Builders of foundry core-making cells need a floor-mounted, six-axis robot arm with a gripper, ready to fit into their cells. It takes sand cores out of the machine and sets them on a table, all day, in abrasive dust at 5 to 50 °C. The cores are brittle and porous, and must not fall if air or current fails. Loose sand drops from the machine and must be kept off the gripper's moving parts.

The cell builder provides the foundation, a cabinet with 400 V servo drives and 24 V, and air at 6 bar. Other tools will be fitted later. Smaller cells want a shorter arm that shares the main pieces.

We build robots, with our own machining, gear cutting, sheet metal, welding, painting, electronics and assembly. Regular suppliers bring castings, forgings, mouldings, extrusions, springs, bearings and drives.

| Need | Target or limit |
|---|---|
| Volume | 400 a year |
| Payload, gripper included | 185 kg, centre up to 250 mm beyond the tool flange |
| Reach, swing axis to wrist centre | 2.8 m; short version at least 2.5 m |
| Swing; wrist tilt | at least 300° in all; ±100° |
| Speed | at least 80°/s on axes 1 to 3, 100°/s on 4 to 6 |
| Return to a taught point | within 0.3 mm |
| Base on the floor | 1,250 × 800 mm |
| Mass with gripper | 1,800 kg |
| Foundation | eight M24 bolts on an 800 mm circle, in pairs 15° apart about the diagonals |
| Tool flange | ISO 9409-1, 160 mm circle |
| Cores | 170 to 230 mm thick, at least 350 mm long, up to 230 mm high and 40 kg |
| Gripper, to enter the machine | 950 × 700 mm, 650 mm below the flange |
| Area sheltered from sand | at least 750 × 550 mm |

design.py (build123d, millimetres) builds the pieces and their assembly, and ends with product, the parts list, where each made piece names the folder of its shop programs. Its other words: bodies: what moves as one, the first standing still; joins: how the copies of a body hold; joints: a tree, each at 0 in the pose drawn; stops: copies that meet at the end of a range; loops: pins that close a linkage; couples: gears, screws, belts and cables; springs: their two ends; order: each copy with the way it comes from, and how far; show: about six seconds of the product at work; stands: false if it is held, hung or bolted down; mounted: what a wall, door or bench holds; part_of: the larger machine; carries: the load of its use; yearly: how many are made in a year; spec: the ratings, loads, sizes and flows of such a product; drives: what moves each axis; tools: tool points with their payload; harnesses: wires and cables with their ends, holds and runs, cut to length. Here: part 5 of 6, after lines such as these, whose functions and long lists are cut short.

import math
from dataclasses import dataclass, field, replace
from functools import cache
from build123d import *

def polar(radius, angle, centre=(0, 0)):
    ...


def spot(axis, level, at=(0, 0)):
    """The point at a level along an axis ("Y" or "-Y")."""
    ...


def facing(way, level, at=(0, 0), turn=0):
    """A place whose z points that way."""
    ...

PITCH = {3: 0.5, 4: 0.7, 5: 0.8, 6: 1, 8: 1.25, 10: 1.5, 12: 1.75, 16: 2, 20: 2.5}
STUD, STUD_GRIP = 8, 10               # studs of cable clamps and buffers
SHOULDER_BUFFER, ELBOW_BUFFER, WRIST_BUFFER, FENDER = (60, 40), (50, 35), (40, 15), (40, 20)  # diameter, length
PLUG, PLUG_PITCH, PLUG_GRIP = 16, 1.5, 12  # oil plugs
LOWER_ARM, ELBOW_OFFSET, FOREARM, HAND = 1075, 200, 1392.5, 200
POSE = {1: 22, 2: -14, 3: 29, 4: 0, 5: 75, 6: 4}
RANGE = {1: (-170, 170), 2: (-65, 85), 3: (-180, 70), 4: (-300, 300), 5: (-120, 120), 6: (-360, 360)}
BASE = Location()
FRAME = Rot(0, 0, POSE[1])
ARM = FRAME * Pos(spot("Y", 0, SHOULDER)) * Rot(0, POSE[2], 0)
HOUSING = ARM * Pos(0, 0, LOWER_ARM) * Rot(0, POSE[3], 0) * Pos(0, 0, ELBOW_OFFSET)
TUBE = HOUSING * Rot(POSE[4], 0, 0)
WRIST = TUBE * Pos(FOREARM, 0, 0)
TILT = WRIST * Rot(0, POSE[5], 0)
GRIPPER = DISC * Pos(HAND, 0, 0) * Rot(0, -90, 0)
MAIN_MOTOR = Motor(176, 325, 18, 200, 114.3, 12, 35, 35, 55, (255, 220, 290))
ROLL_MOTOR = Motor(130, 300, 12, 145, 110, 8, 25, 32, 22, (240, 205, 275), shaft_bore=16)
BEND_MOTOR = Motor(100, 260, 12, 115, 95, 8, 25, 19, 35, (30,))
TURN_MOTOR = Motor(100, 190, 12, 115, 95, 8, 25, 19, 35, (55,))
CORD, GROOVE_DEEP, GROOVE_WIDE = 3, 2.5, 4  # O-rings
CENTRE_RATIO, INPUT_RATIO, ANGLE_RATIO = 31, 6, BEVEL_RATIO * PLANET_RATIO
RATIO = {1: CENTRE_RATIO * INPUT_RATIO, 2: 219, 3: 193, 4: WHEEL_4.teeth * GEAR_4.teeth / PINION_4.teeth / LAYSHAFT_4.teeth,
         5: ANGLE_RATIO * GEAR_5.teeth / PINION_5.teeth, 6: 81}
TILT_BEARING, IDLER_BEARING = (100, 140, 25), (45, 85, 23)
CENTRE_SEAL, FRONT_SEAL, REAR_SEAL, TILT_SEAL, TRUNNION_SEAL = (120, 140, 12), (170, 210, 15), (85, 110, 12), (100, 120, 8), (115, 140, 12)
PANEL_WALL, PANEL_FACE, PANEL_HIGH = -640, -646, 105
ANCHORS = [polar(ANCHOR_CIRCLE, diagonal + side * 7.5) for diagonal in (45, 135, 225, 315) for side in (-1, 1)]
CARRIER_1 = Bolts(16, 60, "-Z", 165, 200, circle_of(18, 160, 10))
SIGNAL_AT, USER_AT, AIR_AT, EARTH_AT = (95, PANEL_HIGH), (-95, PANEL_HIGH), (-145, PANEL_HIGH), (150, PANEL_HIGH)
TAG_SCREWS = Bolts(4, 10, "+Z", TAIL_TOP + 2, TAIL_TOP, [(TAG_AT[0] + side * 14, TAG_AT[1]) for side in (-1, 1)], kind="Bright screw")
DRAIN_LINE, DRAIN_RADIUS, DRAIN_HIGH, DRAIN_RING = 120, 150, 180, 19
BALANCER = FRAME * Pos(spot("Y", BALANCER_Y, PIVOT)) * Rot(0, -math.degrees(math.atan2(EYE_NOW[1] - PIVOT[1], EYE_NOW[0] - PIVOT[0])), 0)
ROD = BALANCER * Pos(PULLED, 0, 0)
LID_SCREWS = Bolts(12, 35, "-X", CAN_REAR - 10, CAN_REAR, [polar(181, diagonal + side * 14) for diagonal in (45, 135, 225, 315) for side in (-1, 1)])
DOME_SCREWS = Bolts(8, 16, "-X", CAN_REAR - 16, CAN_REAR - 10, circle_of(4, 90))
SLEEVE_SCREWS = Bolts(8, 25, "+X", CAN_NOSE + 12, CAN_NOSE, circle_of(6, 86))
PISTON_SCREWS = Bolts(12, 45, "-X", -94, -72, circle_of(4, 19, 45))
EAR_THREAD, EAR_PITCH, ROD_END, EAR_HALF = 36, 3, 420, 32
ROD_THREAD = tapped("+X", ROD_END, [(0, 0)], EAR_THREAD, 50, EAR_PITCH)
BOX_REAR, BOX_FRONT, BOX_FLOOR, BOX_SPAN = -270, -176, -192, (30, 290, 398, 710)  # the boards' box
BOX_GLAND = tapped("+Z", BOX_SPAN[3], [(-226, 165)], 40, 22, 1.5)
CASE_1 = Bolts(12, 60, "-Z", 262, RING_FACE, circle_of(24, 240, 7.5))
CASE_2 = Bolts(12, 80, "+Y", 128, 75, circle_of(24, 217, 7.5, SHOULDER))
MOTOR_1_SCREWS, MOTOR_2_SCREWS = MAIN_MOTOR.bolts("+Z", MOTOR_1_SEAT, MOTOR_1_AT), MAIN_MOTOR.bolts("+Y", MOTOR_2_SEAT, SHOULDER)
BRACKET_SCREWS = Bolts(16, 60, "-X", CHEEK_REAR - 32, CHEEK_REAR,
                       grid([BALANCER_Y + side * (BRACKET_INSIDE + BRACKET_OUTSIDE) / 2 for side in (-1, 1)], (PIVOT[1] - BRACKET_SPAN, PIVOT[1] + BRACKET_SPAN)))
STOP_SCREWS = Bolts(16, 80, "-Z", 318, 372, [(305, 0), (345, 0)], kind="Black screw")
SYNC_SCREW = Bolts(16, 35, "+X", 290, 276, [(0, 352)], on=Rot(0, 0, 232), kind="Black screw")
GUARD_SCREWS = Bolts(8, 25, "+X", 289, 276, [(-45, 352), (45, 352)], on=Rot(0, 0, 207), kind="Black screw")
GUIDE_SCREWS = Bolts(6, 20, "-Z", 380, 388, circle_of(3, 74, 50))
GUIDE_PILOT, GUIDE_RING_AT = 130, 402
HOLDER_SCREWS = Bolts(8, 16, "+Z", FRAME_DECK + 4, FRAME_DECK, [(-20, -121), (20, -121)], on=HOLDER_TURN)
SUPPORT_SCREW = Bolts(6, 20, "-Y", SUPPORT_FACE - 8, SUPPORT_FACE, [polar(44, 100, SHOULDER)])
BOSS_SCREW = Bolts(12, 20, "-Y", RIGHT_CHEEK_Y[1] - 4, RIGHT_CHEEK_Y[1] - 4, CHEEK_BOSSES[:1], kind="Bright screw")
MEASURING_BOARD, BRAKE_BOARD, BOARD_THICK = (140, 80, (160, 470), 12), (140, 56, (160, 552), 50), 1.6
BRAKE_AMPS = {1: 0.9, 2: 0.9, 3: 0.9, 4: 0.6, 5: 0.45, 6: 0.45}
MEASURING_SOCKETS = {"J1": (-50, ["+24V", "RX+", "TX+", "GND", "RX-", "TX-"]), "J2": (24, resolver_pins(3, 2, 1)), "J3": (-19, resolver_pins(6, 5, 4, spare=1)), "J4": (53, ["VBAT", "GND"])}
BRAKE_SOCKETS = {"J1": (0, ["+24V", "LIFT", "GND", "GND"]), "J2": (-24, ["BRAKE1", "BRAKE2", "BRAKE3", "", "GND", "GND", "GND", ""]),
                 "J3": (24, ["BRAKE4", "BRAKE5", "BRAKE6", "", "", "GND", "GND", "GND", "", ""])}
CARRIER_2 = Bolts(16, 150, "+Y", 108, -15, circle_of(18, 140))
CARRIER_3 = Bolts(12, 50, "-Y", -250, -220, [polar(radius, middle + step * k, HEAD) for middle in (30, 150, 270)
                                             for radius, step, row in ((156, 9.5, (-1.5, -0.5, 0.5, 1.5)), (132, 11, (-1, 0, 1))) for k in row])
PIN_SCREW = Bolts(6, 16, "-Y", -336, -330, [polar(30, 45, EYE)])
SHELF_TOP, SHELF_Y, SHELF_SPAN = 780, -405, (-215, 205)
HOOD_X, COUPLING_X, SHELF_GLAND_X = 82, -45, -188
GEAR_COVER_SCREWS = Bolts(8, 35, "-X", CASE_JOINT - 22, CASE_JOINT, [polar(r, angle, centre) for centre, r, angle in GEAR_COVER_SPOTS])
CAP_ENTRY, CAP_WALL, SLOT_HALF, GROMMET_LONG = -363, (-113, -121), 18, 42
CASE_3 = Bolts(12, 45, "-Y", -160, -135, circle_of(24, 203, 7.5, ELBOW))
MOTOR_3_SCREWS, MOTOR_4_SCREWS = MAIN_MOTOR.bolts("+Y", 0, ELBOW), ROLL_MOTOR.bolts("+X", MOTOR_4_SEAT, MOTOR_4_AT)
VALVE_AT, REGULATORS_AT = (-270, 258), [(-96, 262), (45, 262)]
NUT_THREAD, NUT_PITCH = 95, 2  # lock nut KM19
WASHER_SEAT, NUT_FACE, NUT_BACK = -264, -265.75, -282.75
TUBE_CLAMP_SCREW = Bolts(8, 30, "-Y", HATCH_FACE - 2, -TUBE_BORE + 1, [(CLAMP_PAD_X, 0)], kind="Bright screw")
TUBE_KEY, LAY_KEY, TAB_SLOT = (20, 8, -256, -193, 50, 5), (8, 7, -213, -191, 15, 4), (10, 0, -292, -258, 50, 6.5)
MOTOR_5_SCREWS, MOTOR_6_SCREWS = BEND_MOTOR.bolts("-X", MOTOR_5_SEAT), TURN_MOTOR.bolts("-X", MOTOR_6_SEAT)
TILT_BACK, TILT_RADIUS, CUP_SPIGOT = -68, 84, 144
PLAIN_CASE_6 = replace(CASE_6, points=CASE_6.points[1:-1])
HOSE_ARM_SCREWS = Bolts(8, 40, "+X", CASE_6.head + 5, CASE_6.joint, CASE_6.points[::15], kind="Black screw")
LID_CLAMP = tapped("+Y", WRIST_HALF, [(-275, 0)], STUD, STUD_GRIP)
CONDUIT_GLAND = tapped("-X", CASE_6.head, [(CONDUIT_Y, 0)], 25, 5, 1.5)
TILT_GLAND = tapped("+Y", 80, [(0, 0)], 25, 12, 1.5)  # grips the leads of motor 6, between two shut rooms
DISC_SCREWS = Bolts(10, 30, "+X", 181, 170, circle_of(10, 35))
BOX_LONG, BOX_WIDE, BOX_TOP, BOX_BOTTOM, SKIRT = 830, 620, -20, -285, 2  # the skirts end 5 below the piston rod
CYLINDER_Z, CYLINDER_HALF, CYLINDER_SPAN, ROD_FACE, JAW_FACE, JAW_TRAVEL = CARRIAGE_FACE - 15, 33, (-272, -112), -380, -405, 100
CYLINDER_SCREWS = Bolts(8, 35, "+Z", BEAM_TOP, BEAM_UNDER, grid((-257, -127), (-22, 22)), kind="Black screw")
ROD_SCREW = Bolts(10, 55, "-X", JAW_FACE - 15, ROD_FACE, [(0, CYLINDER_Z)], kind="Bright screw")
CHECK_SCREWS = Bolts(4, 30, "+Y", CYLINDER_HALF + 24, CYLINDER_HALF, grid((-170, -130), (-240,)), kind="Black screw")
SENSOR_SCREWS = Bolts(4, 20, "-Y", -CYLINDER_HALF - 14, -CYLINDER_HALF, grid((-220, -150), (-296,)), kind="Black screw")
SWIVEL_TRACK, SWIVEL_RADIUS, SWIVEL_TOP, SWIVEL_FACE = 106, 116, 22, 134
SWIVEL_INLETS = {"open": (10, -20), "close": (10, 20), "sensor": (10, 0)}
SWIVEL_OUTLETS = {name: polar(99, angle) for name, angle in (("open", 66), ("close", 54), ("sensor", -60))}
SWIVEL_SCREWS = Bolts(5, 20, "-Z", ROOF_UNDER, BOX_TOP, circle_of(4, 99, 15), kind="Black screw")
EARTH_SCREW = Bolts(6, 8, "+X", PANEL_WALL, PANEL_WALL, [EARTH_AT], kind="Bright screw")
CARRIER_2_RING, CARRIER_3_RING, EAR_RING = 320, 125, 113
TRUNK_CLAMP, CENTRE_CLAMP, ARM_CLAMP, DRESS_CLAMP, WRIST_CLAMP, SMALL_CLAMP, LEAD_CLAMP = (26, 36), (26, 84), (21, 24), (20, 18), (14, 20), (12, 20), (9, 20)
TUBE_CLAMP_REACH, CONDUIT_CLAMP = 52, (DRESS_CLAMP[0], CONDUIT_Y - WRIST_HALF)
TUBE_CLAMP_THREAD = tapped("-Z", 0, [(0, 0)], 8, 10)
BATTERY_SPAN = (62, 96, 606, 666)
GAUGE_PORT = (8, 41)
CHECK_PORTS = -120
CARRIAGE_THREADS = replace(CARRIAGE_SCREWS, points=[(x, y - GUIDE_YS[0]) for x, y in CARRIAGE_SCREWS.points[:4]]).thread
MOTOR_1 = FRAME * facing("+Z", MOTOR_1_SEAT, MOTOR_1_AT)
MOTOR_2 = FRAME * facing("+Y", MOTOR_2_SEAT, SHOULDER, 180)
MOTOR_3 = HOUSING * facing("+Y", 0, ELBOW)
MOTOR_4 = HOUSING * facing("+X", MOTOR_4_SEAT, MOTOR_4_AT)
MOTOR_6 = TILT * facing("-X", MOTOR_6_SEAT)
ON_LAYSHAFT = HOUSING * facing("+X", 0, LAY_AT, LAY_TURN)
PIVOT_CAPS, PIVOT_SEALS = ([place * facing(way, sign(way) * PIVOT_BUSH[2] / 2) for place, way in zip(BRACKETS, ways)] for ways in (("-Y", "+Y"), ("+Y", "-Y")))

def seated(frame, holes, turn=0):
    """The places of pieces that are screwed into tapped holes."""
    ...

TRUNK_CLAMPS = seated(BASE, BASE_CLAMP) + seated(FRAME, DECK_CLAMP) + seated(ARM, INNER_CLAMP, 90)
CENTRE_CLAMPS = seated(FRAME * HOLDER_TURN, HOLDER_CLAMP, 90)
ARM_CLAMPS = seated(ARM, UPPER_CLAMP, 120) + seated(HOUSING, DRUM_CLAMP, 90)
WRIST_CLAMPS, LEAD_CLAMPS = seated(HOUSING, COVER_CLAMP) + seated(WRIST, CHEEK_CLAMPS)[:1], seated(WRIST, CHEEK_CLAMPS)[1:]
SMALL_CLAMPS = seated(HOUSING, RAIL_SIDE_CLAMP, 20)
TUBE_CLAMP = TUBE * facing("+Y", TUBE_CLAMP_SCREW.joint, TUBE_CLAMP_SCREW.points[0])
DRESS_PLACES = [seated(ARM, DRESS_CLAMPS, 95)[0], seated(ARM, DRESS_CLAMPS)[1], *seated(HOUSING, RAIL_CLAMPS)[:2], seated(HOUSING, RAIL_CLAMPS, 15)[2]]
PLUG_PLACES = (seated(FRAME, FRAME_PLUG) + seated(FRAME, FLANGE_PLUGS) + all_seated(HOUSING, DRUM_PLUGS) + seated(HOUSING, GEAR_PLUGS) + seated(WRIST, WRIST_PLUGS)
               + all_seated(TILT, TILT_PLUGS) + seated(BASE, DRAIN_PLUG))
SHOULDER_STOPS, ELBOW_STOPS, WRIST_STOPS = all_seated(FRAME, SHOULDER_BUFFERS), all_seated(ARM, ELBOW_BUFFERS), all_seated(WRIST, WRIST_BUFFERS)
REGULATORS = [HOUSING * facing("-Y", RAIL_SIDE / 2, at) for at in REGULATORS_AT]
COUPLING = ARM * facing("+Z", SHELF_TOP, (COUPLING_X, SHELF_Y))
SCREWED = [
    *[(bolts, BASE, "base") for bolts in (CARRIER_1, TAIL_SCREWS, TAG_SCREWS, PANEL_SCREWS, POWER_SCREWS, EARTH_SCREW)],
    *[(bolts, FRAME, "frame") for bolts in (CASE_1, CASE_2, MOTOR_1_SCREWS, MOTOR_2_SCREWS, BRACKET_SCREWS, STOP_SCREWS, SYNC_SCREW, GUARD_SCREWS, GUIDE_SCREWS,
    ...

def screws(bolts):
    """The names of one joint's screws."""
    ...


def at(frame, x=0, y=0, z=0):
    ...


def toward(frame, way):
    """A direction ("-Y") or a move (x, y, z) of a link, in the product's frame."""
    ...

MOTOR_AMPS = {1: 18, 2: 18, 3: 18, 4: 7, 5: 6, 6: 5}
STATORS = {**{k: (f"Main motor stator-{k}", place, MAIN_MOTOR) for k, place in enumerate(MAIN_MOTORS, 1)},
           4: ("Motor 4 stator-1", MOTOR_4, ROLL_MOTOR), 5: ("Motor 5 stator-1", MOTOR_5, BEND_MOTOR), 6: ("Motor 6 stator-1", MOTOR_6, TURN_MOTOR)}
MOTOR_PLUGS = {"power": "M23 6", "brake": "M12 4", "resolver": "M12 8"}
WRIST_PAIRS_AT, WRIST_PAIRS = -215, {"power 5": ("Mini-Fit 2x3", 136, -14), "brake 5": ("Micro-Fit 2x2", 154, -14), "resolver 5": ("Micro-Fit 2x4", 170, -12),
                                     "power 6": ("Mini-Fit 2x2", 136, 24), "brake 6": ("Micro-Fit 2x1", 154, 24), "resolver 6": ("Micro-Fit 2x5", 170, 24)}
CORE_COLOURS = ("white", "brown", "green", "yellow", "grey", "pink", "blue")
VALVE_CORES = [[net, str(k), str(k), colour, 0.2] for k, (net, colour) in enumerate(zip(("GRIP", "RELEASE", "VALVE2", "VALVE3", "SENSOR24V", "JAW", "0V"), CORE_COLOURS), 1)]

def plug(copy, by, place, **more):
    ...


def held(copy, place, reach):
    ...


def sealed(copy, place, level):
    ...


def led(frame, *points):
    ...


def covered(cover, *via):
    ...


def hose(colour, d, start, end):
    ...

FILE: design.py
def phases(k):
    """Net, pin of the motor's plug, colour and current of each of its four cores."""
    pins = (1, 2, 6, 3) if k <= 4 else (1, 2, 3, 4)
    return list(zip((f"U{k}", f"V{k}", f"W{k}", "PE"), pins, ("brown", "black", "grey", "green-yellow"), (*[MOTOR_AMPS[k]] * 3, 0)))


def single(size, colour):
    return f"{size} mm2 {colour} PTFE flex 600 V"


def motor_cables(k):
    """Brake and resolver of one axis, each to a plug of its own."""
    ref = "J2" if k <= 3 else "J3"
    brakes, resolvers = BRAKE_SOCKETS[ref][1], MEASURING_SOCKETS[ref][1]
    brake_pins = [brakes.index(f"BRAKE{k}") + row for row in (0, len(brakes) // 2)]
    resolver_pins = [resolvers.index(f"COS{k}+") + column + row for column in (-1, 0, 1) for row in (0, len(resolvers) // 2)]
    drain = [pin for pin, net in enumerate(resolvers) if net == "SCREEN"][k % 3]
    return [{"kind": "2x0.5 robot cable", "from": f"brake {ref}", "to": f"brake {k}",
             "cores": [[brakes[pin], str(pin + 1), str(n), colour, BRAKE_AMPS[k]] for n, (pin, colour) in enumerate(zip(brake_pins, CORE_COLOURS), 1)]},
            {"kind": "6x0.14 screened robot cable", "d": 5, "from": f"measuring {ref}", "to": f"resolver {k}",
             "cores": [*[[resolvers[pin], str(pin + 1), str(n), colour, 0.04] for n, (pin, colour) in enumerate(zip(resolver_pins, CORE_COLOURS), 1)],
                       ["SCREEN", str(drain + 1), "7", "black", 0]]}]


def wrist_pair(name, way, mates):
    by, *across = WRIST_PAIRS[name]
    place = WRIST * facing(way, WRIST_PAIRS_AT, across)
    return {"by": by, "body": "forearm", "at": at(place), "out": toward(place, "+Z"), "row": toward(WRIST, "+Z"), "mates": f"{mates}.{name}"}


def motor_leads(k, holds, *runs):
    copy, place, m = STATORS[k]
    brake, resolver = motor_cables(k)
    return {"name": f"Motor {k} leads", "after": "Connector hood-1",
            "ends": {"motor": plug(copy, "lead", place * m.sockets[0]), **{f"{name} {k}": wrist_pair(f"{name} {k}", "+X", "Robot") for name in MOTOR_PLUGS}},
            "holds": holds, "runs": list(runs),
            "wires": [*[[net, f"motor.{pin}", f"power {k}.{pin}", single(0.75, colour), amps] for net, pin, colour, amps in phases(k)],
                      *[[net, f"motor.{4 + int(pin)}", f"brake {k}.{pin}", single(0.34, colour), amps] for net, _, pin, colour, amps in brake["cores"]]],
            "cables": [{**resolver, "from": "motor", "cores": [[net, str(6 + int(pin)), pin, *more] for net, _, pin, *more in resolver["cores"]]}]}


# Where the three cables of a motor part, and their lengths from there
BREAKOUTS = {1: (FRAME, (168, 195, 560), (0.2, 0.2, 1)), 2: (FRAME, (70, 400, 650), (-0.2, 0.3, 1)),
             3: (HOUSING, (215, 250, -340), (1, 0.2, 0.3)), 4: (HOUSING, (70, 348, -215), (0, 0.1, 1))}
TAILS = {1: (150, 135, 200), 2: (175, 190, 200), 3: (175, 180, 185), 4: (175, 190, 190)}
ROBOT_HARNESS = {
    "name": "Robot", "after": "Connector hood-1",
    "ends": {"power": plug("Power socket-1", "heavy-duty 32", facing("+X", PANEL_WALL + 8, (0, PANEL_HIGH)), amps=20),
             "signal": plug("Signal socket-1", "M17 6", facing("+X", PANEL_FACE + 20, SIGNAL_AT)), "user": plug("Signal socket-2", "M17 8", facing("+X", PANEL_FACE + 20, USER_AT)),
             "air": plug("Air coupling-1", "fitting", facing("+X", PANEL_FACE + 45, AIR_AT)),
             "earth": {"on": screws(EARTH_SCREW)[0], "by": "ring M6", "at": [PANEL_WALL, *EARTH_AT], "out": [0, 0, -1], "row": [1, 0, 0]},
             **{f"{name} {k}": plug(copy, by, place * socket, keyed="by its length", **({"exit": toward(HOUSING, "-Z"), "row": toward(HOUSING, "+X")} if k == 4 else {}))
                for k, (copy, place, m) in STATORS.items() if k <= 4 for (name, by), socket in zip(MOTOR_PLUGS.items(), m.sockets)},
             **{name: wrist_pair(name, "-X", f"Motor {name[-1]} leads") for name in WRIST_PAIRS},
             **{f"{name.lower()} {ref}": {"board": f"{name} board-1", "ref": ref, "fitted_in_place": True} for name in ("Brake", "Measuring") for ref in BRAKE_SOCKETS},
             "user out": plug("Connector housing-1", "lead", ARM * facing("-Z", SHELF_TOP - 134, (HOOD_X + 14, SHELF_Y))),
             "air out": plug("Air coupling-2", "fitting", ARM * facing("-Z", SHELF_TOP - 45, (COUPLING_X, SHELF_Y)))},
    "holds": {**{name: held(f"Trunk clamp-{k + 1}", TRUNK_CLAMPS[k], TRUNK_CLAMP[1]) for k, name in enumerate(("base", "deck", "foot"))},
              "centre": held("Centre clamp-1", CENTRE_CLAMPS[0], CENTRE_CLAMP[1]),
              "box": sealed("Box insert-1", seated(FRAME, BOX_GLAND)[0], 16),
              **{name: held(f"Arm clamp-{k + 1}", ARM_CLAMPS[k], ARM_CLAMP[1]) for k, name in enumerate(("head", "drum"))},
              "rear": held("Wrist clamp-1", WRIST_CLAMPS[0], WRIST_CLAMP[1]), "cap": {**sealed("Cap gland-1", HOUSING * facing("-Z", sum(CAP_WALL) / 2, (CAP_ENTRY, 0)), 0), "after": "Cap gland-1"},
              "tube": held("Tube clamp-1", TUBE_CLAMP, TUBE_CLAMP_REACH), "cheek": held("Wrist clamp-2", WRIST_CLAMPS[1], WRIST_CLAMP[1]),
              **{f"motor {k}": {"at": at(frame, *point), "along": toward(frame, way)} for k, (frame, point, way) in BREAKOUTS.items()},
              "bracket": sealed("Bracket grommet-1", ARM * facing("+Z", SHELF_TOP, (SHELF_GLAND_X, SHELF_Y)), 0),
              **{f"dress {k + 1}": held(f"Dress clamp-{k + 1}", DRESS_PLACES[k], DRESS_CLAMP[1]) for k in (0, 1)}},
    "runs": [
        ["power", 180, "base"], ["signal", 210, "base"], ["user", 210, "base"], ["air", 265, "base"], ["earth", 340, [-590, 130, 60], "base"],
        covered("braid", "base", 955, [-250, 20, 110], [-130, 70, 95], [-15, 85, 88], [36, 46, 88], [12, 5, 120], [0, 0, 180], [0, 0, 300], "centre"),
        covered("braid", "centre", 435, *led(FRAME, (8, 25, 635), (55, 110, 610), (110, 170, 505), (145, 180, 500)), "motor 1"),
        covered("braid", "centre", 535, *led(FRAME, (8, 25, 635), (50, 120, 640), (80, 300, 570)), "motor 2"),
        *[covered("sleeve", f"motor {k}", lengths[0], f"power {k}") for k, lengths in TAILS.items()],
        *[[f"motor {k}", length, f"{name} {k}"] for k, lengths in TAILS.items() for name, length in zip(("brake", "resolver"), lengths[1:])],
        covered("orange sleeve", "centre", 725, *led(FRAME, (4, 20, 635), (22, 75, 690), (35, 120, 765), (-18, 165, 860), (-94, 168, 903), (-195, 167, 857)), "box"),
        *[["box", length, f"{name} {ref}"] for name, length in (("brake", 150), ("measuring", 215)) for ref in BRAKE_SOCKETS],
        covered("braid", "centre", 450, *led(FRAME, (25, -28, 640), (85, -75, 610), (115, -100, 510), (175, -113, 458)), "deck",
                920, *led(ARM, (20, -115, -290), (80, -125, -130), (65, -155, 60), (30, -180, 250)), "foot", 176, "head",
                870, *led(ARM, (70, -170, 640), (80, -130, 750), (-20, -150, 800), (-170, -170, 840), (-265, -180, 950), (-280, -150, 1030)), "drum"),
        covered("braid", "drum", 575, *led(HOUSING, (-165, 40, -345), (0, 170, -335)), "motor 3"),
        covered("braid", "drum", 595, *led(HOUSING, (-165, 40, -345), (-40, 190, -320), (50, 320, -312)), "motor 4"),
        covered("braid", "drum", 255, *led(HOUSING, (-190, -10, -335), (-175, 25, -280), (-220, 22, -244)), "rear", 190, *led(HOUSING, (-350, 10, -228)), "cap"),
        ["cap", 1050, *led(HOUSING, (-360, 0, -35), (-290, 0, 0), (100, 0, 0)), "tube"],
        covered("ties", "tube", 660, *led(WRIST, (-720, 45, 10), (-590, 64, 21), (-440, 70, 23), (-368, 118, 20)), "cheek"),
        *[["cheek", 102, name] for name in WRIST_PAIRS],
        covered("conduit 20", "foot", 1610, *led(ARM, (55, -235, 520), (70, -285, 750), (95, -291, 900), (92, -295, 1020), (51, -345, 1115), (10, -365, 1190), (-102, -370, 1246),
                                             (-255, -375, 1160), (-288, -385, 1045), (-205, -403, 850)), "bracket"),
        ["bracket", 325, *led(ARM, (-155, -385, 620)), "dress 1", 232, *led(ARM, (-75, -355, 355)), "dress 2"],
        covered("sleeve", "dress 2", 460, *led(ARM, (100, -370, 312), (150, -385, 385), (115, -402, 540)), "user out"),
        ["dress 2", 590, *led(ARM, (85, -365, 290), (100, -410, 320), (15, -410, 450), (-40, -405, 620)), "air out"]],
    "wires": [["PE", "power.32", "earth.1", "4 mm2 green-yellow", 0],
              *[[net, f"power.{4 * k - 4 + n}", f"power {k}.{pin}", single(4 if k <= 3 else 1.5 if k == 4 else 1, colour), amps]
                for k in MOTOR_AMPS for n, (net, pin, colour, amps) in enumerate(phases(k), 1)],
              *[[net, f"power.{24 + k}", f"brake J1.{k}", single(0.75, colour), sum(BRAKE_AMPS.values())]
                for k, (net, colour) in enumerate(zip(BRAKE_SOCKETS["J1"][1], ("red", "orange", "blue", "white")), 1)]],
    "cables": [
        *[cable for k in MOTOR_AMPS for cable in motor_cables(k)],
        {"kind": "6x0.14 screened robot cable", "from": "signal", "to": "measuring J1",
         "cores": [[net, str(k), str(k), colour, 0.1] for k, (net, colour) in enumerate(zip(MEASURING_SOCKETS["J1"][1], CORE_COLOURS), 1)]},
        {"kind": "7x0.14 robot cable", "from": "user", "to": "user out", "cores": VALVE_CORES}, hose("orange", 12, "air", "air out")]}

WRIST_LEADS = [
    motor_leads(5, {"clamp": held("Lead clamp-2", LEAD_CLAMPS[1], LEAD_CLAMP[1])},
                covered("sleeve", "motor", 185, *led(WRIST, (-358, 110, -8), (-330, 150, -30)), "clamp"),
                *[covered("sleeve", "clamp", 250, *led(WRIST, (-160, 152, -68), (-128, 152, -42)), f"{name} 5") for name in MOTOR_PLUGS]),
    motor_leads(6, {"gland": sealed("Tilt gland-1", seated(TILT, TILT_GLAND)[0], 7), "clamp": held("Lead clamp-1", LEAD_CLAMPS[0], LEAD_CLAMP[1])},
                covered("sleeve", "motor", 25, "gland", 330, *led(WRIST, (4, 150, -4), (15, 176, -45), (-35, 177, -62), (-75, 176, -5)), "clamp"),
                *[["clamp", 76, f"{name} 6"] for name in MOTOR_PLUGS])]

BATTERY_LEAD = {
    "name": "Battery", "after": "Connector hood-1",
    "ends": {"pack": plug("Battery-1", "lead", FRAME * facing("-Z", BATTERY_SPAN[2], (BOX_FLOOR - 18, 80))), "board": {"board": "Measuring board-1", "ref": "J4"}},
    "runs": [["pack", 100, "board"]],
    "wires": [["VBAT", "pack.1", "board.1", "AWG22 red", 0.12], ["GND", "pack.2", "board.2", "AWG22 black", 0.12]]}


def valve_port(by, way, level, across, **more):
    return plug("Valve block-1", by, HOUSING * Pos(spot("Y", -8, VALVE_AT)) * facing(way, level, across), **more)


def regulator_port(k, inlet):
    return plug(f"Regulator-{k}", "fitting", REGULATORS[k - 1] * (facing("+Z", 62) if inlet else facing("-X", -22, (0, 41))))


def single_hose(name, start, end, length, *points):
    return {"name": name, "ends": {"from": start, "to": end}, "runs": [["from", length, *points, "to"]], "cables": [hose("blue", 8, "from", "to")]}


DRESS_PACK = {
    "name": "Dress pack",
    "ends": {"hood": plug("Connector hood-1", "lead", ARM * facing("+Z", SHELF_TOP + 132, (HOOD_X - 14, SHELF_Y))), "coupling": plug("Air coupling-2", "fitting", COUPLING * Pos(0, 0, 60)),
             "valves": valve_port("M12 8", "+Z", 26, (40, 0), exit=toward(HOUSING, "+X"), row=toward(HOUSING, "+Y")), "regulator": regulator_port(2, True)},
    "holds": {"rail": held("Small clamp-1", SMALL_CLAMPS[0], SMALL_CLAMP[1])},
    "runs": [["hood", 960, *led(ARM, (2, -405, 997), (-85, -405, 1184), (20, -300, 1350)), "rail"], ["coupling", 950, *led(ARM, (-20, -420, 1000), (-10, -410, 1180), (60, -290, 1340)), "rail"],
             ["rail", 490, *led(HOUSING, (180, -35, 250), (110, -10, 315), (-120, -8, 320)), "valves"],
             ["rail", 335, *led(HOUSING, (185, -70, 230), (150, -125, 260), (65, -110, 262)), "regulator"]],
    "cables": [{"kind": "light grey 7x0.34 robot cable", "d": 8, "from": "hood", "to": "valves", "cores": VALVE_CORES}, hose("blue", 10, "coupling", "regulator")]}


def jaw_lines(start, end):
    """Two hoses and the sensor's cable, on the pins 1, 3 and 4 of its M8 plugs."""
    return [*[hose("black", 6, f"{start} {port}", f"{end} {port}") for port in ("open", "close")],
            {"kind": "3x0.25 robot cable", "from": f"{start} sensor", "to": f"{end} sensor",
             "cores": [["SENSOR24V", "1", "1", "brown", 0.03], ["0V", "3", "3", "blue", 0.03], ["JAW", "4", "4", "black", 0.02]]}]


JAW_PLUGS = {"open": "fitting", "close": "fitting", "sensor": "M8 4"}
GRIPPER_HOSES = {
    "name": "Gripper hoses",
    "ends": {**{f"valve {name}": valve_port(JAW_PLUGS[name], "-X", -58, across) for name, across in (("open", (-10, -18)), ("close", (10, -18)), ("sensor", (0, 4)))},
             **{f"swivel {name}": plug("Swivel stator-1", JAW_PLUGS[name], TILT * facing("+Y", SWIVEL_FACE, (HAND - up, z))) for name, (up, z) in SWIVEL_INLETS.items()}},
    "holds": {**{name: held(f"Dress clamp-{k + 1}", DRESS_PLACES[k], DRESS_CLAMP[1]) for k, name in enumerate(("rail 1", "rail 2", "rail 3"), 2)},
              "lid": held("Conduit clamp-1", seated(WRIST, LID_CLAMP)[0], CONDUIT_CLAMP[1]),
              "pair": {"at": at(HOUSING, -325, -22, 303), "along": toward(HOUSING, (0.94, -0.34, 0))},
              "hand": sealed("Conduit gland-1", seated(TILT, CONDUIT_GLAND)[0], 7)},
    "runs": [*[[f"valve {name}", 130, *led(HOUSING, (-384, y, 272)), "pair"] for name, y in (("open", -16), ("close", -2))], ["valve sensor", 110, *led(HOUSING, (-385, -8, 282)), "pair"],
             covered("conduit 14", "pair", 610, *led(HOUSING, (-250, -62, 296), (-150, -72, 240), (0, -55, 228), (170, -5, 236)),
                     "rail 1", 352, "rail 2", 364, "rail 3",
                     # The one loop, behind the wrist, winds round it as axis 4 turns
                     1250, *led(HOUSING, (1045, 40, 205), (1100, 140, 115), (1170, 300, 50), (1160, 470, 20), (1020, 510, 10), (925, 390, 0), (1000, 250, 0)),
                     "lid", 432, "hand"),
             *[["hand", length, f"swivel {name}"] for name, length in zip(JAW_PLUGS, (115, 115, 80))]],
    "cables": jaw_lines("valve", "swivel")}

JAW_PORTS = {"open": ("Check valve-1", (CYLINDER_HALF + 12, -258)), "close": ("Check valve-1", (CYLINDER_HALF + 12, -284)), "sensor": ("Jaw sensor-1", (-CYLINDER_HALF - 7, -296))}
JAW_LINES = [{"name": f"Jaw {name} line", "runs": [[line["from"], length, line["to"]]], "cables": [line],
              "ends": {line["from"]: plug("Swivel rotor-1", JAW_PLUGS[name], GRIPPER * facing("-Z", BOX_TOP, SWIVEL_OUTLETS[name])),
                       line["to"]: plug(copy, JAW_PLUGS[name], GRIPPER * facing("+X", CHECK_PORTS, across))}}
             for (name, (copy, across)), line, length in zip(JAW_PORTS.items(), jaw_lines("rotor", "jaw"), (335, 365, 330))]

# Of the cell's lines to the base only the power cable is drawn, without its cores
FLOOR_CABLE = {
    "name": "Floor cable",
    "ends": {"robot": plug("Power socket-1", "heavy-duty 32", facing("-X", PANEL_WALL - 30, (0, PANEL_HIGH)), amps=20), "cabinet": {"by": "open", "at": [-640, 420, 14], "out": [-1, -0.3, 0]}},
    "runs": [["robot", 860, [-850, -10, 100], [-960, 70, 95], [-930, 230, 90], [-790, 360, 40], "cabinet"]],
    "cables": [{"kind": "light grey power cable", "d": 24, "from": "robot", "to": "cabinet"}]}

HARNESSES = [ROBOT_HARNESS, *WRIST_LEADS, BATTERY_LEAD, DRESS_PACK, GRIPPER_HOSES, *JAW_LINES, FLOOR_CABLE,
             single_hose("Regulator link", regulator_port(2, False), regulator_port(1, True), 225, *led(HOUSING, (-25, -55, 260), (-60, -118, 262))),
             single_hose("Valve feed", regulator_port(1, False), valve_port("fitting", "+X", 58, (-13, 4)), 97)]


# ---------------------------------------------------------------- the product

PAYLOAD = 185
ORANGE, BLACK, BRIGHT = "#f4561e paint", "blackened steel", "aluminium"
IRON, ALLOY, GEAR_STEEL = "ductile iron", "aluminium A356", "case-hardening steel 16MnCr5"
MADE = {
    (IRON, ORANGE): ["Base", "Frame", "Motor flange", "Balancer housing", "Pivot bracket", "Guide sleeve", "Ear", "Lower arm", "Arm housing", "Tube shaft", "Extender", "Wrist housing", "Tilt housing"],
    (IRON, "cast iron"): ["Piston"],
    (ALLOY, ORANGE): ["Gear cover", "Cable cap", "Gear lid", "Cable lid", "Motor 6 cover"], ("aluminium 6061-T6", ORANGE): ["Balancer dome"],
    (GEAR_STEEL, "steel"): ["Pinion 4", "Wheel 4", "Layshaft", "Gear 4", "Pinion 5", "Idler", "Gear 5"],
    ("alloy steel 42CrMo4", "steel"): ["Ear pin", "Idler pin", "Idler sleeve"], ("alloy steel 42CrMo4", "zinc steel"): ["Finger"], ("alloy steel 42CrMo4", ORANGE): ["Support shaft"],
    ("hardened shaft steel", "chrome"): ["Piston rod"], ("alloy steel 42CrMo4", BLACK): ["Tool disc"],
    ("steel C45", "steel"): ["Sealing ring", "Idler spacer", "Preload ring", "Trunnion", "Cable guide"],
    ("steel C45", BLACK): ["Stop block", "Sync block", "Scale guard"],
    ("mild steel S235", ORANGE): ["Balancer lid", "Arm plate", "Box cover", "Stop pin"], ("mild steel S235", "#7d929a paint"): ["Tail cover"],
    ("mild steel S235", "zinc steel"): ["Connector plate", "Harness holder", "Connector bracket"], ("mild steel S235", "black paint"): ["Hatch", "Clamp pad", "Hose arm", "Jaw", "Jaw toe", "Tag plate"],
    ("aluminium 5052-H32", BRIGHT): ["Long skirt", "Notched skirt", "End skirt"], ("aluminium 6063-T6", BRIGHT): ["Hose rail", "Skirt stay", "Corner block"],
    ("aluminium 6061-T6", BRIGHT): ["Gripper roof", "Valve plate", "Rail spacer", "Post"], ("aluminium 6061-T6", "black paint"): ["Adapter", "Jaw beam", "Finger holder", "Jaw holder"],
    ("foam", "black rubber"): ["Box gasket", "Cap gasket", "Hatch gasket"], ("rubber NBR", "black rubber"): ["Cover gasket", "Lid gasket", "Cable lid gasket", "Jaw pad"],
    ("spring steel", BLACK): ["Outer spring", "Inner spring"],
    ("FR4", "green plastic"): ["Measuring board", "Brake board"]}


def bought(name, finish, grams=None, threads=(), material="steel"):
    return {"bought": name, "finish": finish, "material": material, **({"grams": grams} if grams else {}), **({"threads": list(threads)} if threads else {})}


def thread(male, d, pitch, start, end):
    return [{"male": male, "d": d, "pitch": pitch, "from": [0, 0, start], "to": [0, 0, end]}]


def threads_of(holes):
    return [{"male": False, "d": holes.tap, "pitch": PITCH.get(holes.tap, EAR_PITCH), "from": at(place), "to": at(place, 0, 0, -holes.tap_deep)} for place in holes.places]


def motor(piece, name, kilos):
    shares = {"stator": (ORANGE, 0.66), "rotor": ("steel", 0.22), "brake": (BLACK, 0.11), "resolver": ("copper", 0.01)}
    return {f"{piece} {part}": bought(f"AC servomotor {name}, 400 V, with 24 V brake and resolver", finish, round(1000 * kilos * share)) for part, (finish, share) in shares.items()}


def bearing(piece, name, grams):
    return {f"{piece} bearing {part}": bought(name, "steel", grams // 2) for part in ("inner", "outer")}


def o_ring(spigot):
    return {"bought": f"ORING {spigot - 2 * GROOVE_DEEP:.0f}x{CORD}"}


def shaft_seal(sizes):
    return bought("radial shaft seal %gx%gx%g" % sizes, "black rubber", material="rubber FKM")


REDUCER_TORQUE = {1: 4900, 2: 7000, 3: 5900, 6: 780}
REDUCER = {k: f"{'hollow ' * (k == 1)}cycloidal reducer with main bearings, {torque} N m, {RATIO[k]}:1" for k, torque in REDUCER_TORQUE.items()}
REDUCER[5] = f"low-backlash bevel planetary gearbox with motor coupling and splined shaft, 450 N m, {ANGLE_RATIO:g}:1"
CYLINDER, BALL_RAIL, CONNECTOR = "pneumatic block cylinder, bore 50, stroke 100, 6 bar", "ball rail guide, size 20, 220 long, with carriage", "heavy-duty connector, size 24 B"
SWIVEL = "rotary feed-through for a size 160 tool flange, two air ways to 10 bar and a slip ring of three tracks, 24 V 1 A"
GAUGE_THREAD = {"d": 10, "pitch": 1, "from": [22, *GAUGE_PORT], "to": [14, *GAUGE_PORT]}
STUD_THREAD = thread(True, STUD, PITCH[STUD], 0, -STUD_GRIP)
PIECES = {
    **{name: {"folder": name.lower().replace(" ", "_"), "material": material, "finish": finish} for (material, finish), names in MADE.items() for name in names},
    # Cap screws are 12.9, button screws 10.9. All threads but those of covers and plugs get medium-strength threadlocker, which has no join of its own here
    **{b.name: {"bought": f"{'ISO7380' if 'utton' in b.kind else 'ISO4762'} M{b.size}x{b.length}",
                "finish": ORANGE if b.kind == "Screw" else BLACK if "Black" in b.kind else "zinc steel"} for b, _, _ in SCREWED},
    # The motors' torque is the one at standstill and their power the continuous one; full torque at top speed is short-time duty, for the second that a move lasts
    **motor("Main motor", "180 frame, 36 N m, 90 N m peak, 3500 rpm, 6 kW, 18 A", 30), **motor("Motor 4", "130 frame, 25 N m, 63 N m peak, 2000 rpm, 3 kW, 7 A", 17),
    **motor("Motor 5", "100 frame with leads, 14 N m, 35 N m peak, 3000 rpm, 2.5 kW, 6 A", 10), **motor("Motor 6", "100 frame with leads, 9 N m, 23 N m peak, 3000 rpm, 2 kW, 5 A", 7),
    "Reducer 1 case": bought(REDUCER[1], ORANGE, 46000), "Reducer 1 carrier": bought(REDUCER[1], ORANGE, 58000, threads_of(CARRIER_1.thread)),
    "Reducer 1 centre gear": bought(REDUCER[1], "steel", 8500), "Reducer 1 input gear": bought(REDUCER[1], "steel", 600),
    "Reducer 2 case": bought(REDUCER[2], ORANGE, 44000), "Reducer 2 carrier": bought(REDUCER[2], ORANGE, 57000), "Reducer 2 input gear": bought(REDUCER[2], "steel", 1400),
    "Reducer 3 case": bought(REDUCER[3], ORANGE, 22000), "Reducer 3 carrier": bought(REDUCER[3], ORANGE, 48000, threads_of(CARRIER_3.thread)),
    "Reducer 3 input gear": bought(REDUCER[3], "steel", 1700),
    "Angle gear case": bought(REDUCER[5], "cast iron", 6000), **bearing("Bevel", REDUCER[5], 80),
    **{f"Angle gear {part}": bought(REDUCER[5], "steel", grams) for part, grams in (("shaft", 2600), ("wheel", 350), ("pinion", 330), ("coupling", 140))},
    "Reducer 6 case": bought(REDUCER[6], ORANGE, 4600), "Reducer 6 carrier": bought(REDUCER[6], BLACK, 4700, threads_of(DISC_SCREWS.thread)),
    "Reducer 6 input gear": bought(REDUCER[6], "steel", 260),
    **bearing("Support", "sealed spherical roller bearing BS2-2212, 60x110x34", 1300), **bearing("Ear", "spherical roller bearing 22309", 1400),
    **bearing("Front", "taper roller bearing 32028", 5200), **bearing("Rear", "taper roller bearing 32020", 1900),
    **bearing("Tilt", "taper roller bearing 32920", 1150), **bearing("Idler", "cylindrical roller bearing NUP 2209", 560),
    **bearing("Layshaft", "cylindrical roller bearing NJ 205", 140),
    "Pivot bush": bought("lined plain bush 50x55x30", "bronze", 95), "Rod bush": bought("lined plain bush 60x65x70", "bronze", 260),
    "Rod wiper": bought("steel-cased rod wiper 60x70x7/10", "black rubber", 22, material="rubber NBR"),
    "Pivot seal": bought("steel-cased lip seal 50x60x4", "black rubber", 8, material="rubber NBR"),
    "Pivot cap": bought("rubber-covered steel sealing cap 60x4", ORANGE, 18, material="rubber NBR"),
    "Breather": bought("sintered bronze breather filter M16x1.5", "bronze", 18, thread(True, PLUG, PLUG_PITCH, 0, -10), "brass"),
    "Centre seal": shaft_seal(CENTRE_SEAL), "Front seal": shaft_seal(FRONT_SEAL), "Rear seal": shaft_seal(REAR_SEAL), "Tilt seal": shaft_seal(TILT_SEAL),
    "Trunnion seal": shaft_seal(TRUNNION_SEAL),
    **{f"{name} O-ring": o_ring(spigot) for name, spigot in (("Reducer 1", 440), ("Reducer 2", 400), ("Reducer 3", 370), ("Reducer 6", 160), ("Main motor", MAIN_MOTOR.spigot),
                                                             ("Motor 4", ROLL_MOTOR.spigot), ("Motor 5", BEND_MOTOR.spigot), ("Motor 6", TURN_MOTOR.spigot),
                                                             ("Carrier 2", CARRIER_2_RING), ("Carrier 3", CARRIER_3_RING), ("Ear", EAR_RING), ("Hub", TILT_BEARING[0]),
                                                             ("Guide", GUIDE_PILOT), ("Cover", CUP_SPIGOT), ("Drain", DRAIN_RING))},
    **{name: bought(f"parallel key DIN 6885{'-3' * (key is TUBE_KEY)} {key[0]}x{key[1]}x{key[3] - key[2]}", "steel") for name, key in (("Tube key", TUBE_KEY), ("Layshaft key", LAY_KEY))},
    "Lock nut": bought("lock nut KM19", "steel", 660, thread(False, NUT_THREAD, NUT_PITCH, NUT_BACK, NUT_FACE)), "Tab washer": bought("tab washer MB19", "steel", 66),
    "Circlip": bought("circlip DIN 471 32x1.5", BLACK, 4, material="spring steel"), "Hub dowel": bought("hardened dowel pin ISO 8734 10 m6 x 24", "steel"),
    "Flange dowel": {"bought": "ISO2338 10x24"}, "Cover dowel": {"bought": "ISO2338 10x24"}, "Clamp nut": {"bought": "ISO4035 M8", "finish": "zinc steel"}, "Tool dowel": {"bought": "ISO2338 12x24"},
    "Oil plug": bought("screw plug M16x1.5 with O-ring", ORANGE, 22, thread(True, PLUG, PLUG_PITCH, 0, -PLUG_GRIP)),
    "Grease nipple": bought("grease nipple DIN 71412 M6", "zinc steel", 3, thread(True, 6, 1, 0, -5.5)),
    "Anchor": {**bought("foundation bolt M24 with nut and washer", BLACK, 600, thread(True, 24, 3, 30, 0)), "hosted": True},
    "Eye bolt": bought("eye bolt DIN 580 M16", "zinc steel", 280, thread(True, 16, 2, 0, -27)),
    **{f"{name} buffer": bought("polyurethane buffer %gx%g, 92 Shore A, with M8 stud" % sizes, "black rubber", grams, STUD_THREAD, "TPU")
       for name, sizes, grams in (("Shoulder", SHOULDER_BUFFER, 190), ("Elbow", ELBOW_BUFFER, 120), ("Wrist", WRIST_BUFFER, 45))},
    "Cable fender": bought("rubber buffer %gx%g with M8 stud" % FENDER, "black rubber", 55, STUD_THREAD, "rubber NBR"),
    **{f"{name} clamp": bought(f"rubber-lined cable clamp {sizes[0]} on M8 post", "black plastic", 40 + 2 * sizes[0], STUD_THREAD)
       for name, sizes in (("Trunk", TRUNK_CLAMP), ("Arm", ARM_CLAMP), ("Wrist", WRIST_CLAMP), ("Small", SMALL_CLAMP), ("Lead", LEAD_CLAMP), ("Dress", DRESS_CLAMP), ("Conduit", CONDUIT_CLAMP))},
    "Centre clamp": bought(f"rubber-lined cable clamp {CENTRE_CLAMP[0]} on long M8 post", "black plastic", 170, STUD_THREAD),

    "Tube clamp": bought(f"rubber-lined cable clamp {WRIST_CLAMP[0]} on tapped post", "black plastic", 180, threads_of(TUBE_CLAMP_THREAD)),
    **{name: bought(f"{kind} M{hole.tap}x1.5", finish, 3 * hole.tap, thread(True, hole.tap, 1.5, 0, -10), "brass") for name, kind, finish, hole in (
        ("Box gland", "split multi-hole cable gland", "nickel", BOX_GLAND), ("Tilt gland", "split cable gland", "nickel", TILT_GLAND), ("Conduit gland", "conduit gland", "nickel", CONDUIT_GLAND))},
    "Box insert": bought(f"split multi-hole cable gland M{BOX_GLAND.tap}x1.5", "black rubber", material="rubber NBR"),
    "Cap gland": bought("slit multi-hole grommet 42x42 for 8 mm wall", "black rubber", material="rubber NBR"),
    "Cap blank": bought("blank grommet 42x42 for 8 mm wall", "black rubber", material="rubber NBR"),
    "Bracket grommet": bought("grommet 30 for 5 mm sheet", "black rubber", material="rubber NBR"),
    "Swivel rotor": bought(SWIVEL, "black paint", 800, threads_of(SWIVEL_SCREWS.thread), "aluminium"), "Swivel stator": bought(SWIVEL, "black paint", 950, material="aluminium"),
    "Power socket": bought("heavy-duty bulkhead socket, 32 poles, 500 V 20 A", "grey paint", 300, material="aluminium"),
    "Signal socket": bought("M17 panel feed-through socket, thread M20x1.5", "nickel", 70, thread(True, 20, 1.5, 0, -20), "brass"),
    "Air coupling": bought("bulkhead quick coupling for 12 mm hose", "brass", 200, thread(True, 20, 1.5, 0, -45), "brass"),
    "Panel nut": bought("lock nut M20x1.5", "nickel", 10, thread(False, 20, 1.5, 0, 5), "brass"),
    "Connector housing": bought(CONNECTOR, "#566468 paint", 550, material="aluminium"), "Connector hood": bought(CONNECTOR, "#74868c paint", 420, material="aluminium"),
    **{name: bought(f"hexagon pillar M3x{board[3]}, male and female", "brass", None, thread(True, 3, 0.5, 0, -6) + thread(False, 3, 0.5, board[3], board[3] - 8), "brass")
       for name, board in (("Short pillar", MEASURING_BOARD), ("Long pillar", BRAKE_BOARD))},
    "Battery": bought("back-up battery pack 7.2 V, primary cells with fuse and lead", "black plastic", 120, material="ABS"),
    "Valve block": bought("valve block with one 5/3 double-solenoid valve, two 5/2 valves and a sensor input, 24 V 1 W", "dark grey plastic", 900, material="aluminium"),
    "Regulator": bought("pressure regulator G1/4, 0 to 10 bar", "dark grey paint", 260, [*STUD_THREAD, {"male": False, **GAUGE_THREAD}], "aluminium"),
    "Gauge": bought("pressure gauge 0 to 10 bar on an elbow, M10x1", "white plastic", 70, [{"male": True, **GAUGE_THREAD}], "brass"),
    "Cylinder body": bought(CYLINDER, "black paint", 1400, [t for bolts in (CYLINDER_SCREWS, CHECK_SCREWS, SENSOR_SCREWS) for t in threads_of(bolts.thread)], "aluminium"),
    "Cylinder rod": bought(CYLINDER, "steel", 450, threads_of(ROD_SCREW.thread)),
    "Check valve": bought("double pilot-operated check valve, flanged to the cylinder's ports", "black paint", 230, material="aluminium"),
    "Jaw sensor": bought("piston position sensor, 100 mm, 24 V, M8 socket", "black plastic", 35, material="PA6"),
    "Guide rail": bought(BALL_RAIL, "steel", 490), "Carriage": bought(BALL_RAIL, BLACK, 300, threads_of(CARRIAGE_THREADS))}
PIECES["Piston rod"]["threads"] = threads_of(ROD_THREAD)
PIECES["Ear"]["threads"] = [{"male": True, "d": EAR_THREAD, "pitch": EAR_PITCH, "from": [ROD_END - 8, 0, 0], "to": [ROD_END - 50, 0, 0]}]


def copies(*names):
    """"Frame" is Frame-1, ("Post", 1, 4) Post-1 to Post-4; a name with its number stands for itself."""
    return [copy for n in names for copy in ([f"{n[0]}-{k}" for k in range(n[1], n[2] + 1)] if isinstance(n, tuple) else
                                             [n if n[0] == "@" or n.rpartition("-")[2].isdigit() else f"{n}-1"])]


def fixed_parts(name, number=1):
    return [f"{name} {part}-{number}" for part in ("stator", "brake", "resolver", "O-ring")]


BODIES = {
    "base": copies("Base"),
    "frame": copies("Frame", "Reducer 1 case", "Reducer 1 O-ring", "Stop block", "Sync block", "Scale guard", ("Eye bolt", 1, 2), "Cable guide", "Guide O-ring", "Harness holder", "Centre clamp", "Clamp nut-1",
                    "Trunk clamp-2", "Measuring board", "Brake board", ("Short pillar", 1, 4), ("Long pillar", 1, 4), "Battery", "Box gasket", "Box cover", "Box gland", "Box insert",
                    *fixed_parts("Main motor", 1), *fixed_parts("Main motor", 2), "Reducer 2 case", ("Reducer 2 O-ring", 1, 2), "Motor flange", "Support shaft",
                    "Support bearing inner", ("Shoulder buffer", 1, 2), ("Pivot bracket", 1, 2), ("Pivot bush", 1, 2), ("Pivot seal", 1, 2), ("Pivot cap", 1, 2), ("Oil plug", 1, 3)),
    "centre gear": copies("Reducer 1 centre gear"),
    **{f"rotor {k}": copies(f"Main motor rotor-{k}", f"Reducer {k} input gear") for k in (1, 2, 3)},
    "balancer": copies("Balancer housing", "Balancer lid", "Balancer dome", "Guide sleeve", "Rod bush", "Rod wiper", "Breather", "Outer spring", "Inner spring"),
    "rod": copies("Piston rod", "Piston", "Ear", "Ear bearing outer", "Grease nipple"),
    "lower arm": copies("Lower arm", "Reducer 2 carrier", "Reducer 3 carrier", "Support bearing outer", "Ear pin", "Ear bearing inner", ("Sealing ring", 1, 2), ("Ear O-ring", 1, 2),
                        "Carrier 2 O-ring", "Carrier 3 O-ring", ("Elbow buffer", 1, 2), "Cable fender", "Arm plate",
                        "Connector bracket", "Connector housing", "Connector hood", "Air coupling-2", "Panel nut-4", "Bracket grommet", "Trunk clamp-3", "Arm clamp-1", ("Dress clamp", 1, 2)),
    "arm housing": copies("Arm housing", "Reducer 3 case", "Reducer 3 O-ring", *fixed_parts("Main motor", 3), *fixed_parts("Motor 4"), "Gear cover", "Cover gasket", ("Cover dowel", 1, 2), "Cable cap", "Cap gasket", "Cap gland", "Cap blank",
                          ("Layshaft bearing outer", 1, 2), "Front bearing outer", "Rear bearing outer", "Front seal", "Rear seal", ("Oil plug", 4, 7), "Arm clamp-2", "Wrist clamp",
                          ("Rail spacer", 1, 2), "Hose rail", "Valve plate", "Valve block", ("Regulator", 1, 2), ("Gauge", 1, 2), "Small clamp", ("Dress clamp", 3, 5)),
    "rotor 4": copies("Motor 4 rotor", "Pinion 4"),
    "layshaft": copies("Layshaft", "Layshaft key", "Wheel 4", ("Layshaft bearing inner", 1, 2)),
    "forearm": copies("Tube shaft", "Gear 4", "Tube key", "Lock nut", "Tab washer", "Preload ring", "Front bearing inner", "Rear bearing inner", "Hatch", "Hatch gasket", "Clamp pad",
                      "Tube clamp", "Extender", ("Flange dowel", 1, 2), "Wrist housing", ("Wrist buffer", 1, 2), "Cable lid gasket", "Trunnion seal",
                      "Gear lid", "Lid gasket", "Cable lid", *fixed_parts("Motor 5"), "Angle gear case", ("Bevel bearing outer", 1, 2),
                      "Idler pin", "Idler sleeve", "Idler spacer", "Idler bearing inner", ("Tilt bearing outer", 1, 2),
                      ("Tilt seal", 1, 2), ("Oil plug", 8, 9), "Wrist clamp-2", ("Lead clamp", 1, 2), "Conduit clamp"),
    "rotor 5": copies("Motor 5 rotor", "Angle gear coupling"),
    "bevel pinion": copies("Angle gear pinion", ("Bevel bearing inner", 1, 2)),
    "bevel wheel": copies("Angle gear wheel"),
    "angle shaft": copies("Angle gear shaft", "Pinion 5", "Circlip"),
    "idler": copies("Idler", "Idler bearing outer"),
    "tilt": copies("Tilt housing", "Gear 5", "Hub dowel", ("Hub O-ring", 1, 2), "Trunnion", ("Tilt bearing inner", 1, 2), *fixed_parts("Motor 6"), "Reducer 6 case", "Reducer 6 O-ring", ("Oil plug", 10, 11), "Tilt gland",
                   "Motor 6 cover", "Cover O-ring", "Hose arm", "Conduit gland", "Swivel stator"),
    "rotor 6": copies("Motor 6 rotor", "Reducer 6 input gear"),
    "tool": copies("Tool disc", "Reducer 6 carrier", "Adapter", "Tool dowel", "Gripper roof", "Swivel rotor", ("Long skirt", 1, 2), "Notched skirt", "End skirt", ("Post", 1, 4), "Jaw beam",
                   ("Finger holder", 1, 2), ("Finger", 1, 2), "Cylinder body", "Check valve", "Jaw sensor", ("Guide rail", 1, 2), ("Skirt stay", 1, 4), ("Corner block", 1, 4)),
    "jaw": copies("Jaw", "Jaw holder", ("Carriage", 1, 2), "Cylinder rod", "Jaw pad", "Jaw toe")}
for joint_screws, _, carried_by in SCREWED:
    BODIES[carried_by] += screws(joint_screws)


def hinge(name, on, moves, frame, way, axis=None):
    travel = {"range": [limit - POSE[axis] for limit in RANGE[axis]]} if axis else {}
    return {"name": name, "type": "hinge", "on": on, "moves": moves, "at": at(frame), "axis": toward(frame, way), **travel}


def geared_to(follows, drive, ratio, follower, driver, unit=False):
    return {"follows": follows, "drive": drive, "ratio": ratio, "between": copies(follower, driver), **({"unit": True} if unit else {})}


def drive(axis, name, number, motor_torque, efficiency, speed):
    """Rated torque from the motor through its gearing, or the reducer's own if that is less; both bear two and a half times as much for a short while."""
    rated = min(round(motor_torque * RATIO[axis] * efficiency, -1), REDUCER_TORQUE.get(axis, math.inf))
    return {"joint": f"axis {axis}", "by": [f"{name} stator-{number}", f"{name} rotor-{number}"], "rated": rated, "peak": 2.5 * rated, "speed": speed, "brake": True}


def put(frame, way, travel, *names):
    return {"put": copies(*names), "from": toward(frame, way), "travel": travel}


def bring(frame, moves, *names):
    return {"put": copies(*names), "path": [toward(frame, move) for move in moves]}


def group(name, first, *steps):
    return {"group": name, "steps": [{"put": copies(*first)}, *steps]}


def stretch(*names):
    return {"put": copies(*names), "in_place": "opened"}


def fasten(bolts):
    frame = next(frame for b, frame, _ in SCREWED if b is bolts)
    return put(frame * bolts.on, bolts.way, bolts.length + 2, *screws(bolts))


def screw_in(name, places, first=1):
    return [put(place, "+Z", 15, f"{name}-{k}") for k, place in enumerate(places, first)]


def fasten_flange(bolts):
    """Each group of four screws is brought in from its own side."""
    return [bring(TUBE, [(-bolts.length - 2, 0, 0), (0, *polar(150, 45 + 90 * k))], *screws(bolts)[4 * k:4 * k + 4]) for k in range(4)]


def fit_motor(axis, name, number, place, pinion, travel, bolts):
    parts = [f"{name} {part}-{number}" for part in ("stator", "rotor", "brake", "resolver")]
    return [group(f"motor {axis}", parts, stretch(f"{name} O-ring-{number}"), put(place, "-Z", 70, pinion)),
            put(place, "+Z", travel, f"@motor {axis}"), fasten(bolts)]


def reducer(axis, *more, rings=()):
    return group(f"reducer {axis}", [f"Reducer {axis} case", f"Reducer {axis} carrier", *more], stretch(f"Reducer {axis} O-ring", *rings))


def rings(name, number=1):
    # The rings of taper and NJ bearings are pressed into their seats one by one, and meet afterwards
    return f"{name} bearing inner-{number}", f"{name} bearing outer-{number}"


ORDER = [
    group("turntable", ["Frame"], group("guide", ["Cable guide"], stretch("Guide O-ring")), put(FRAME, "-Z", 160, "@guide"), fasten(GUIDE_SCREWS),
          reducer(1, "Reducer 1 centre gear"), put(FRAME, "-Z", 150, "@reducer 1"), fasten(CASE_1), put(FRAME, "-Z", 130, "Centre seal"),
          put(FRAME, "-Z", 20, "Stop block"), fasten(STOP_SCREWS),
          put(FRAME * SYNC_SCREW.on, "+X", 20, "Sync block"), fasten(SYNC_SCREW), put(FRAME * GUARD_SCREWS.on, "+X", 20, "Scale guard"), fasten(GUARD_SCREWS),
          put(FRAME, "-Y", 40, ("Eye bolt", 1, 2)), fasten(BOSS_SCREW), *screw_in("Shoulder buffer", SHOULDER_STOPS)),
    group("stand", ["Base"], put(BASE, "+Z", 90, "Stop pin"), put(BASE, "-Z", 160, "Trunk clamp-1"), put(BASE, "+Z", 20, "Tag plate", "Drain O-ring"), fasten(TAG_SCREWS),
          *screw_in("Oil plug", PLUG_PLACES[11:], 12), put(BASE, "+Z", 300, "@turntable"), fasten(CARRIER_1)),
    {"put": ["@stand"]}, *[bring(BASE, [(0, 0, 100), (0, math.copysign(400, y), 0)], f"Anchor-{k}") for k, (_, y) in enumerate(ANCHORS, 1)],
    group("holder", ["Harness holder"], put(CENTRE_CLAMPS[0], "+Z", 20, "Centre clamp"), put(CENTRE_CLAMPS[0], "-Z", 20, "Clamp nut")),
    bring(FRAME, [(0, 0, 30), (0, 120, 0), (-40, 0, 0), (0, 0, 600)], "@holder"), fasten(HOLDER_SCREWS),
    put(FRAME, "+Z", 20, "Trunk clamp-2", "Oil plug-1"), put(FRAME, "+Z", 20, "Box gland", "Box insert"),
    *fit_motor(1, "Main motor", 1, MOTOR_1, "Reducer 1 input gear", 700, MOTOR_1_SCREWS),
    # The balancer is built in a press, which holds the springs while the ear is screwed in
    group("sleeve", ["Guide sleeve"], put(BALANCER, "+X", 90, "Rod bush"), put(BALANCER, "+X", 20, "Rod wiper")),
    group("piston", ["Piston rod"], put(ROD, "-X", 30, "Piston"), fasten(PISTON_SCREWS)),
    group("ear", ["Ear"], put(ARM, "+Y", 70, *rings("Ear")), put(ROD, "+Z", 20, "Grease nipple"),
          *[step for k, way in ((1, "-Y"), (2, "+Y")) for step in (group(f"ear seal {k}", [f"Sealing ring-{k}"], stretch(f"Ear O-ring-{k}")), put(ARM, way, 30, f"@ear seal {k}"))]),
    group("balancer", ["Balancer housing"], put(BALANCER, "+X", 320, "@sleeve"), fasten(SLEEVE_SCREWS),
          put(BALANCER, "-X", 500, "Outer spring"), put(BALANCER, "-X", 500, "Inner spring"), put(BALANCER, "-X", 600, "@piston"), put(BALANCER, "+X", 70, "@ear"),
          put(BALANCER, "-X", 20, "Balancer lid"), fasten(LID_SCREWS), put(BALANCER, "-X", 20, "Balancer dome"), fasten(DOME_SCREWS), put(BALANCER, "-X", 20, "Breather"),
          *[step for k, (cap, seal) in enumerate(zip(PIVOT_CAPS, PIVOT_SEALS), 1) for step in (
              group(f"bracket {k}", [f"Pivot bracket-{k}"], put(FRAME, "+Y", 50, f"Pivot bush-{k}"), put(seal, "+Z", 20, f"Pivot seal-{k}"), put(cap, "+Z", 20, f"Pivot cap-{k}")),
              put(cap, "+Z", 60, f"@bracket {k}"))]),
    # Lower arm and balancer hang in a crane, with a jack holding the rod out through the lid, until reducer 2 and the support shaft are in
    group("lower arm", ["Lower arm"], put(ARM, "-Y", 50, *rings("Support")), put(ARM, "+Y", 220, "Trunk clamp-3", "Arm clamp-1"), put(ARM, "-Y", 20, ("Dress clamp", 1, 2)),
          put(ARM, "-X", 20, "Cable fender"), *screw_in("Elbow buffer", ELBOW_STOPS), put(BALANCER, "-X", 200, "@balancer"), put(ARM, "-Y", 250, "Ear pin"), fasten(PIN_SCREW)),
    put(FRAME, "+Z", 700, "@lower arm"), fasten(BRACKET_SCREWS),
    reducer(2, rings=("Reducer 2 O-ring-2", "Carrier 2 O-ring")), put(FRAME, "+Y", 400, "@reducer 2"), fasten(CARRIER_2), put(FRAME, "+Y", 300, "Motor flange"), fasten(CASE_2), put(FRAME, "+Y", 20, ("Oil plug", 2, 3)),
    put(FRAME, "-Y", 120, "Support shaft"), fasten(SUPPORT_SCREW),
    *fit_motor(2, "Main motor", 2, MOTOR_2, "Reducer 2 input gear", 200, MOTOR_2_SCREWS),
    group("tube", ["Tube shaft"], put(TUBE, "-X", 550, "Front seal"), put(TUBE, "-X", 550, *rings("Front")), put(TUBE, "-X", 170, "Preload ring"), put(TUBE, "+X", 20, "Flange dowel-1"),
          put(TUBE, "+X", 200, "Tube clamp"), put(TUBE, "-Y", 20, "Clamp pad"), fasten(TUBE_CLAMP_SCREW)),
    group("layshaft", ["Layshaft"], put(ON_LAYSHAFT, "+X", 20, "Layshaft key"), put(HOUSING, "+X", 60, "Wheel 4"),
          put(HOUSING, "+X", 30, *rings("Layshaft", 1))),
    group("gear cover", ["Gear cover"], put(HOUSING, "+X", 80, "Rear seal"), put(HOUSING, "-X", 20, ("Oil plug", 6, 7)), put(HOUSING, "-Z", 20, "Wrist clamp"), put(HOUSING, "-X", 20, "Cap gasket")),
    group("upper arm", ["Arm housing"], put(HOUSING, "+X", 560, "@tube"), put(HOUSING, "-X", 160, *rings("Rear")), bring(TUBE, [(0, 0, 12), (-120, 0, 0)], "Tube key"),
          put(HOUSING, "-X", 140, "@layshaft"), put(HOUSING, "-X", 130, "Gear 4"), put(HOUSING, "-X", 50, "Tab washer"), put(HOUSING, "-X", 50, "Lock nut"), put(HOUSING, "-X", 30, *rings("Layshaft", 2)),
          put(HOUSING, "-X", 20, ("Cover dowel", 1, 2)), put(HOUSING, "-X", 80, "Cover gasket"), put(HOUSING, "-X", 80, "@gear cover"), fasten(GEAR_COVER_SCREWS),
          *screw_in("Oil plug", PLUG_PLACES[3:5], 4), put(ARM_CLAMPS[1], "+Z", 20, "Arm clamp-2"),
          reducer(3, rings=("Carrier 3 O-ring",)), put(HOUSING, "-Y", 100, "@reducer 3"), fasten(CASE_3)),
    put(ARM, "+Y", 300, "@upper arm"), fasten(CARRIER_3),
    *fit_motor(3, "Main motor", 3, MOTOR_3, "Reducer 3 input gear", 550, MOTOR_3_SCREWS), *fit_motor(4, "Motor 4", 1, MOTOR_4, "Pinion 4", 100, MOTOR_4_SCREWS),
    group("tilt", ["Tilt housing"], reducer(6), put(TILT, "+X", 60, "@reducer 6"), fasten(PLAIN_CASE_6),
          group("hose arm", ["Hose arm"], put(TILT, "-X", 20, "Conduit gland")),
          put(TILT, "+X", 20, "@hose arm"), fasten(HOSE_ARM_SCREWS), put(TILT, "+X", 20, "Tool disc"), fasten(DISC_SCREWS), *screw_in("Oil plug", PLUG_PLACES[9:11], 10),
          *fit_motor(6, "Motor 6", 1, MOTOR_6, "Reducer 6 input gear", 240, MOTOR_6_SCREWS), put(TILT, "+Y", 40, "Tilt gland")),
    group("angle gear", ["Angle gear case", "Angle gear shaft", "Angle gear wheel", "Angle gear pinion", *rings("Bevel", 1), *rings("Bevel", 2)],
          put(WRIST, "-Y", 50, "Pinion 5"), stretch("Circlip")),
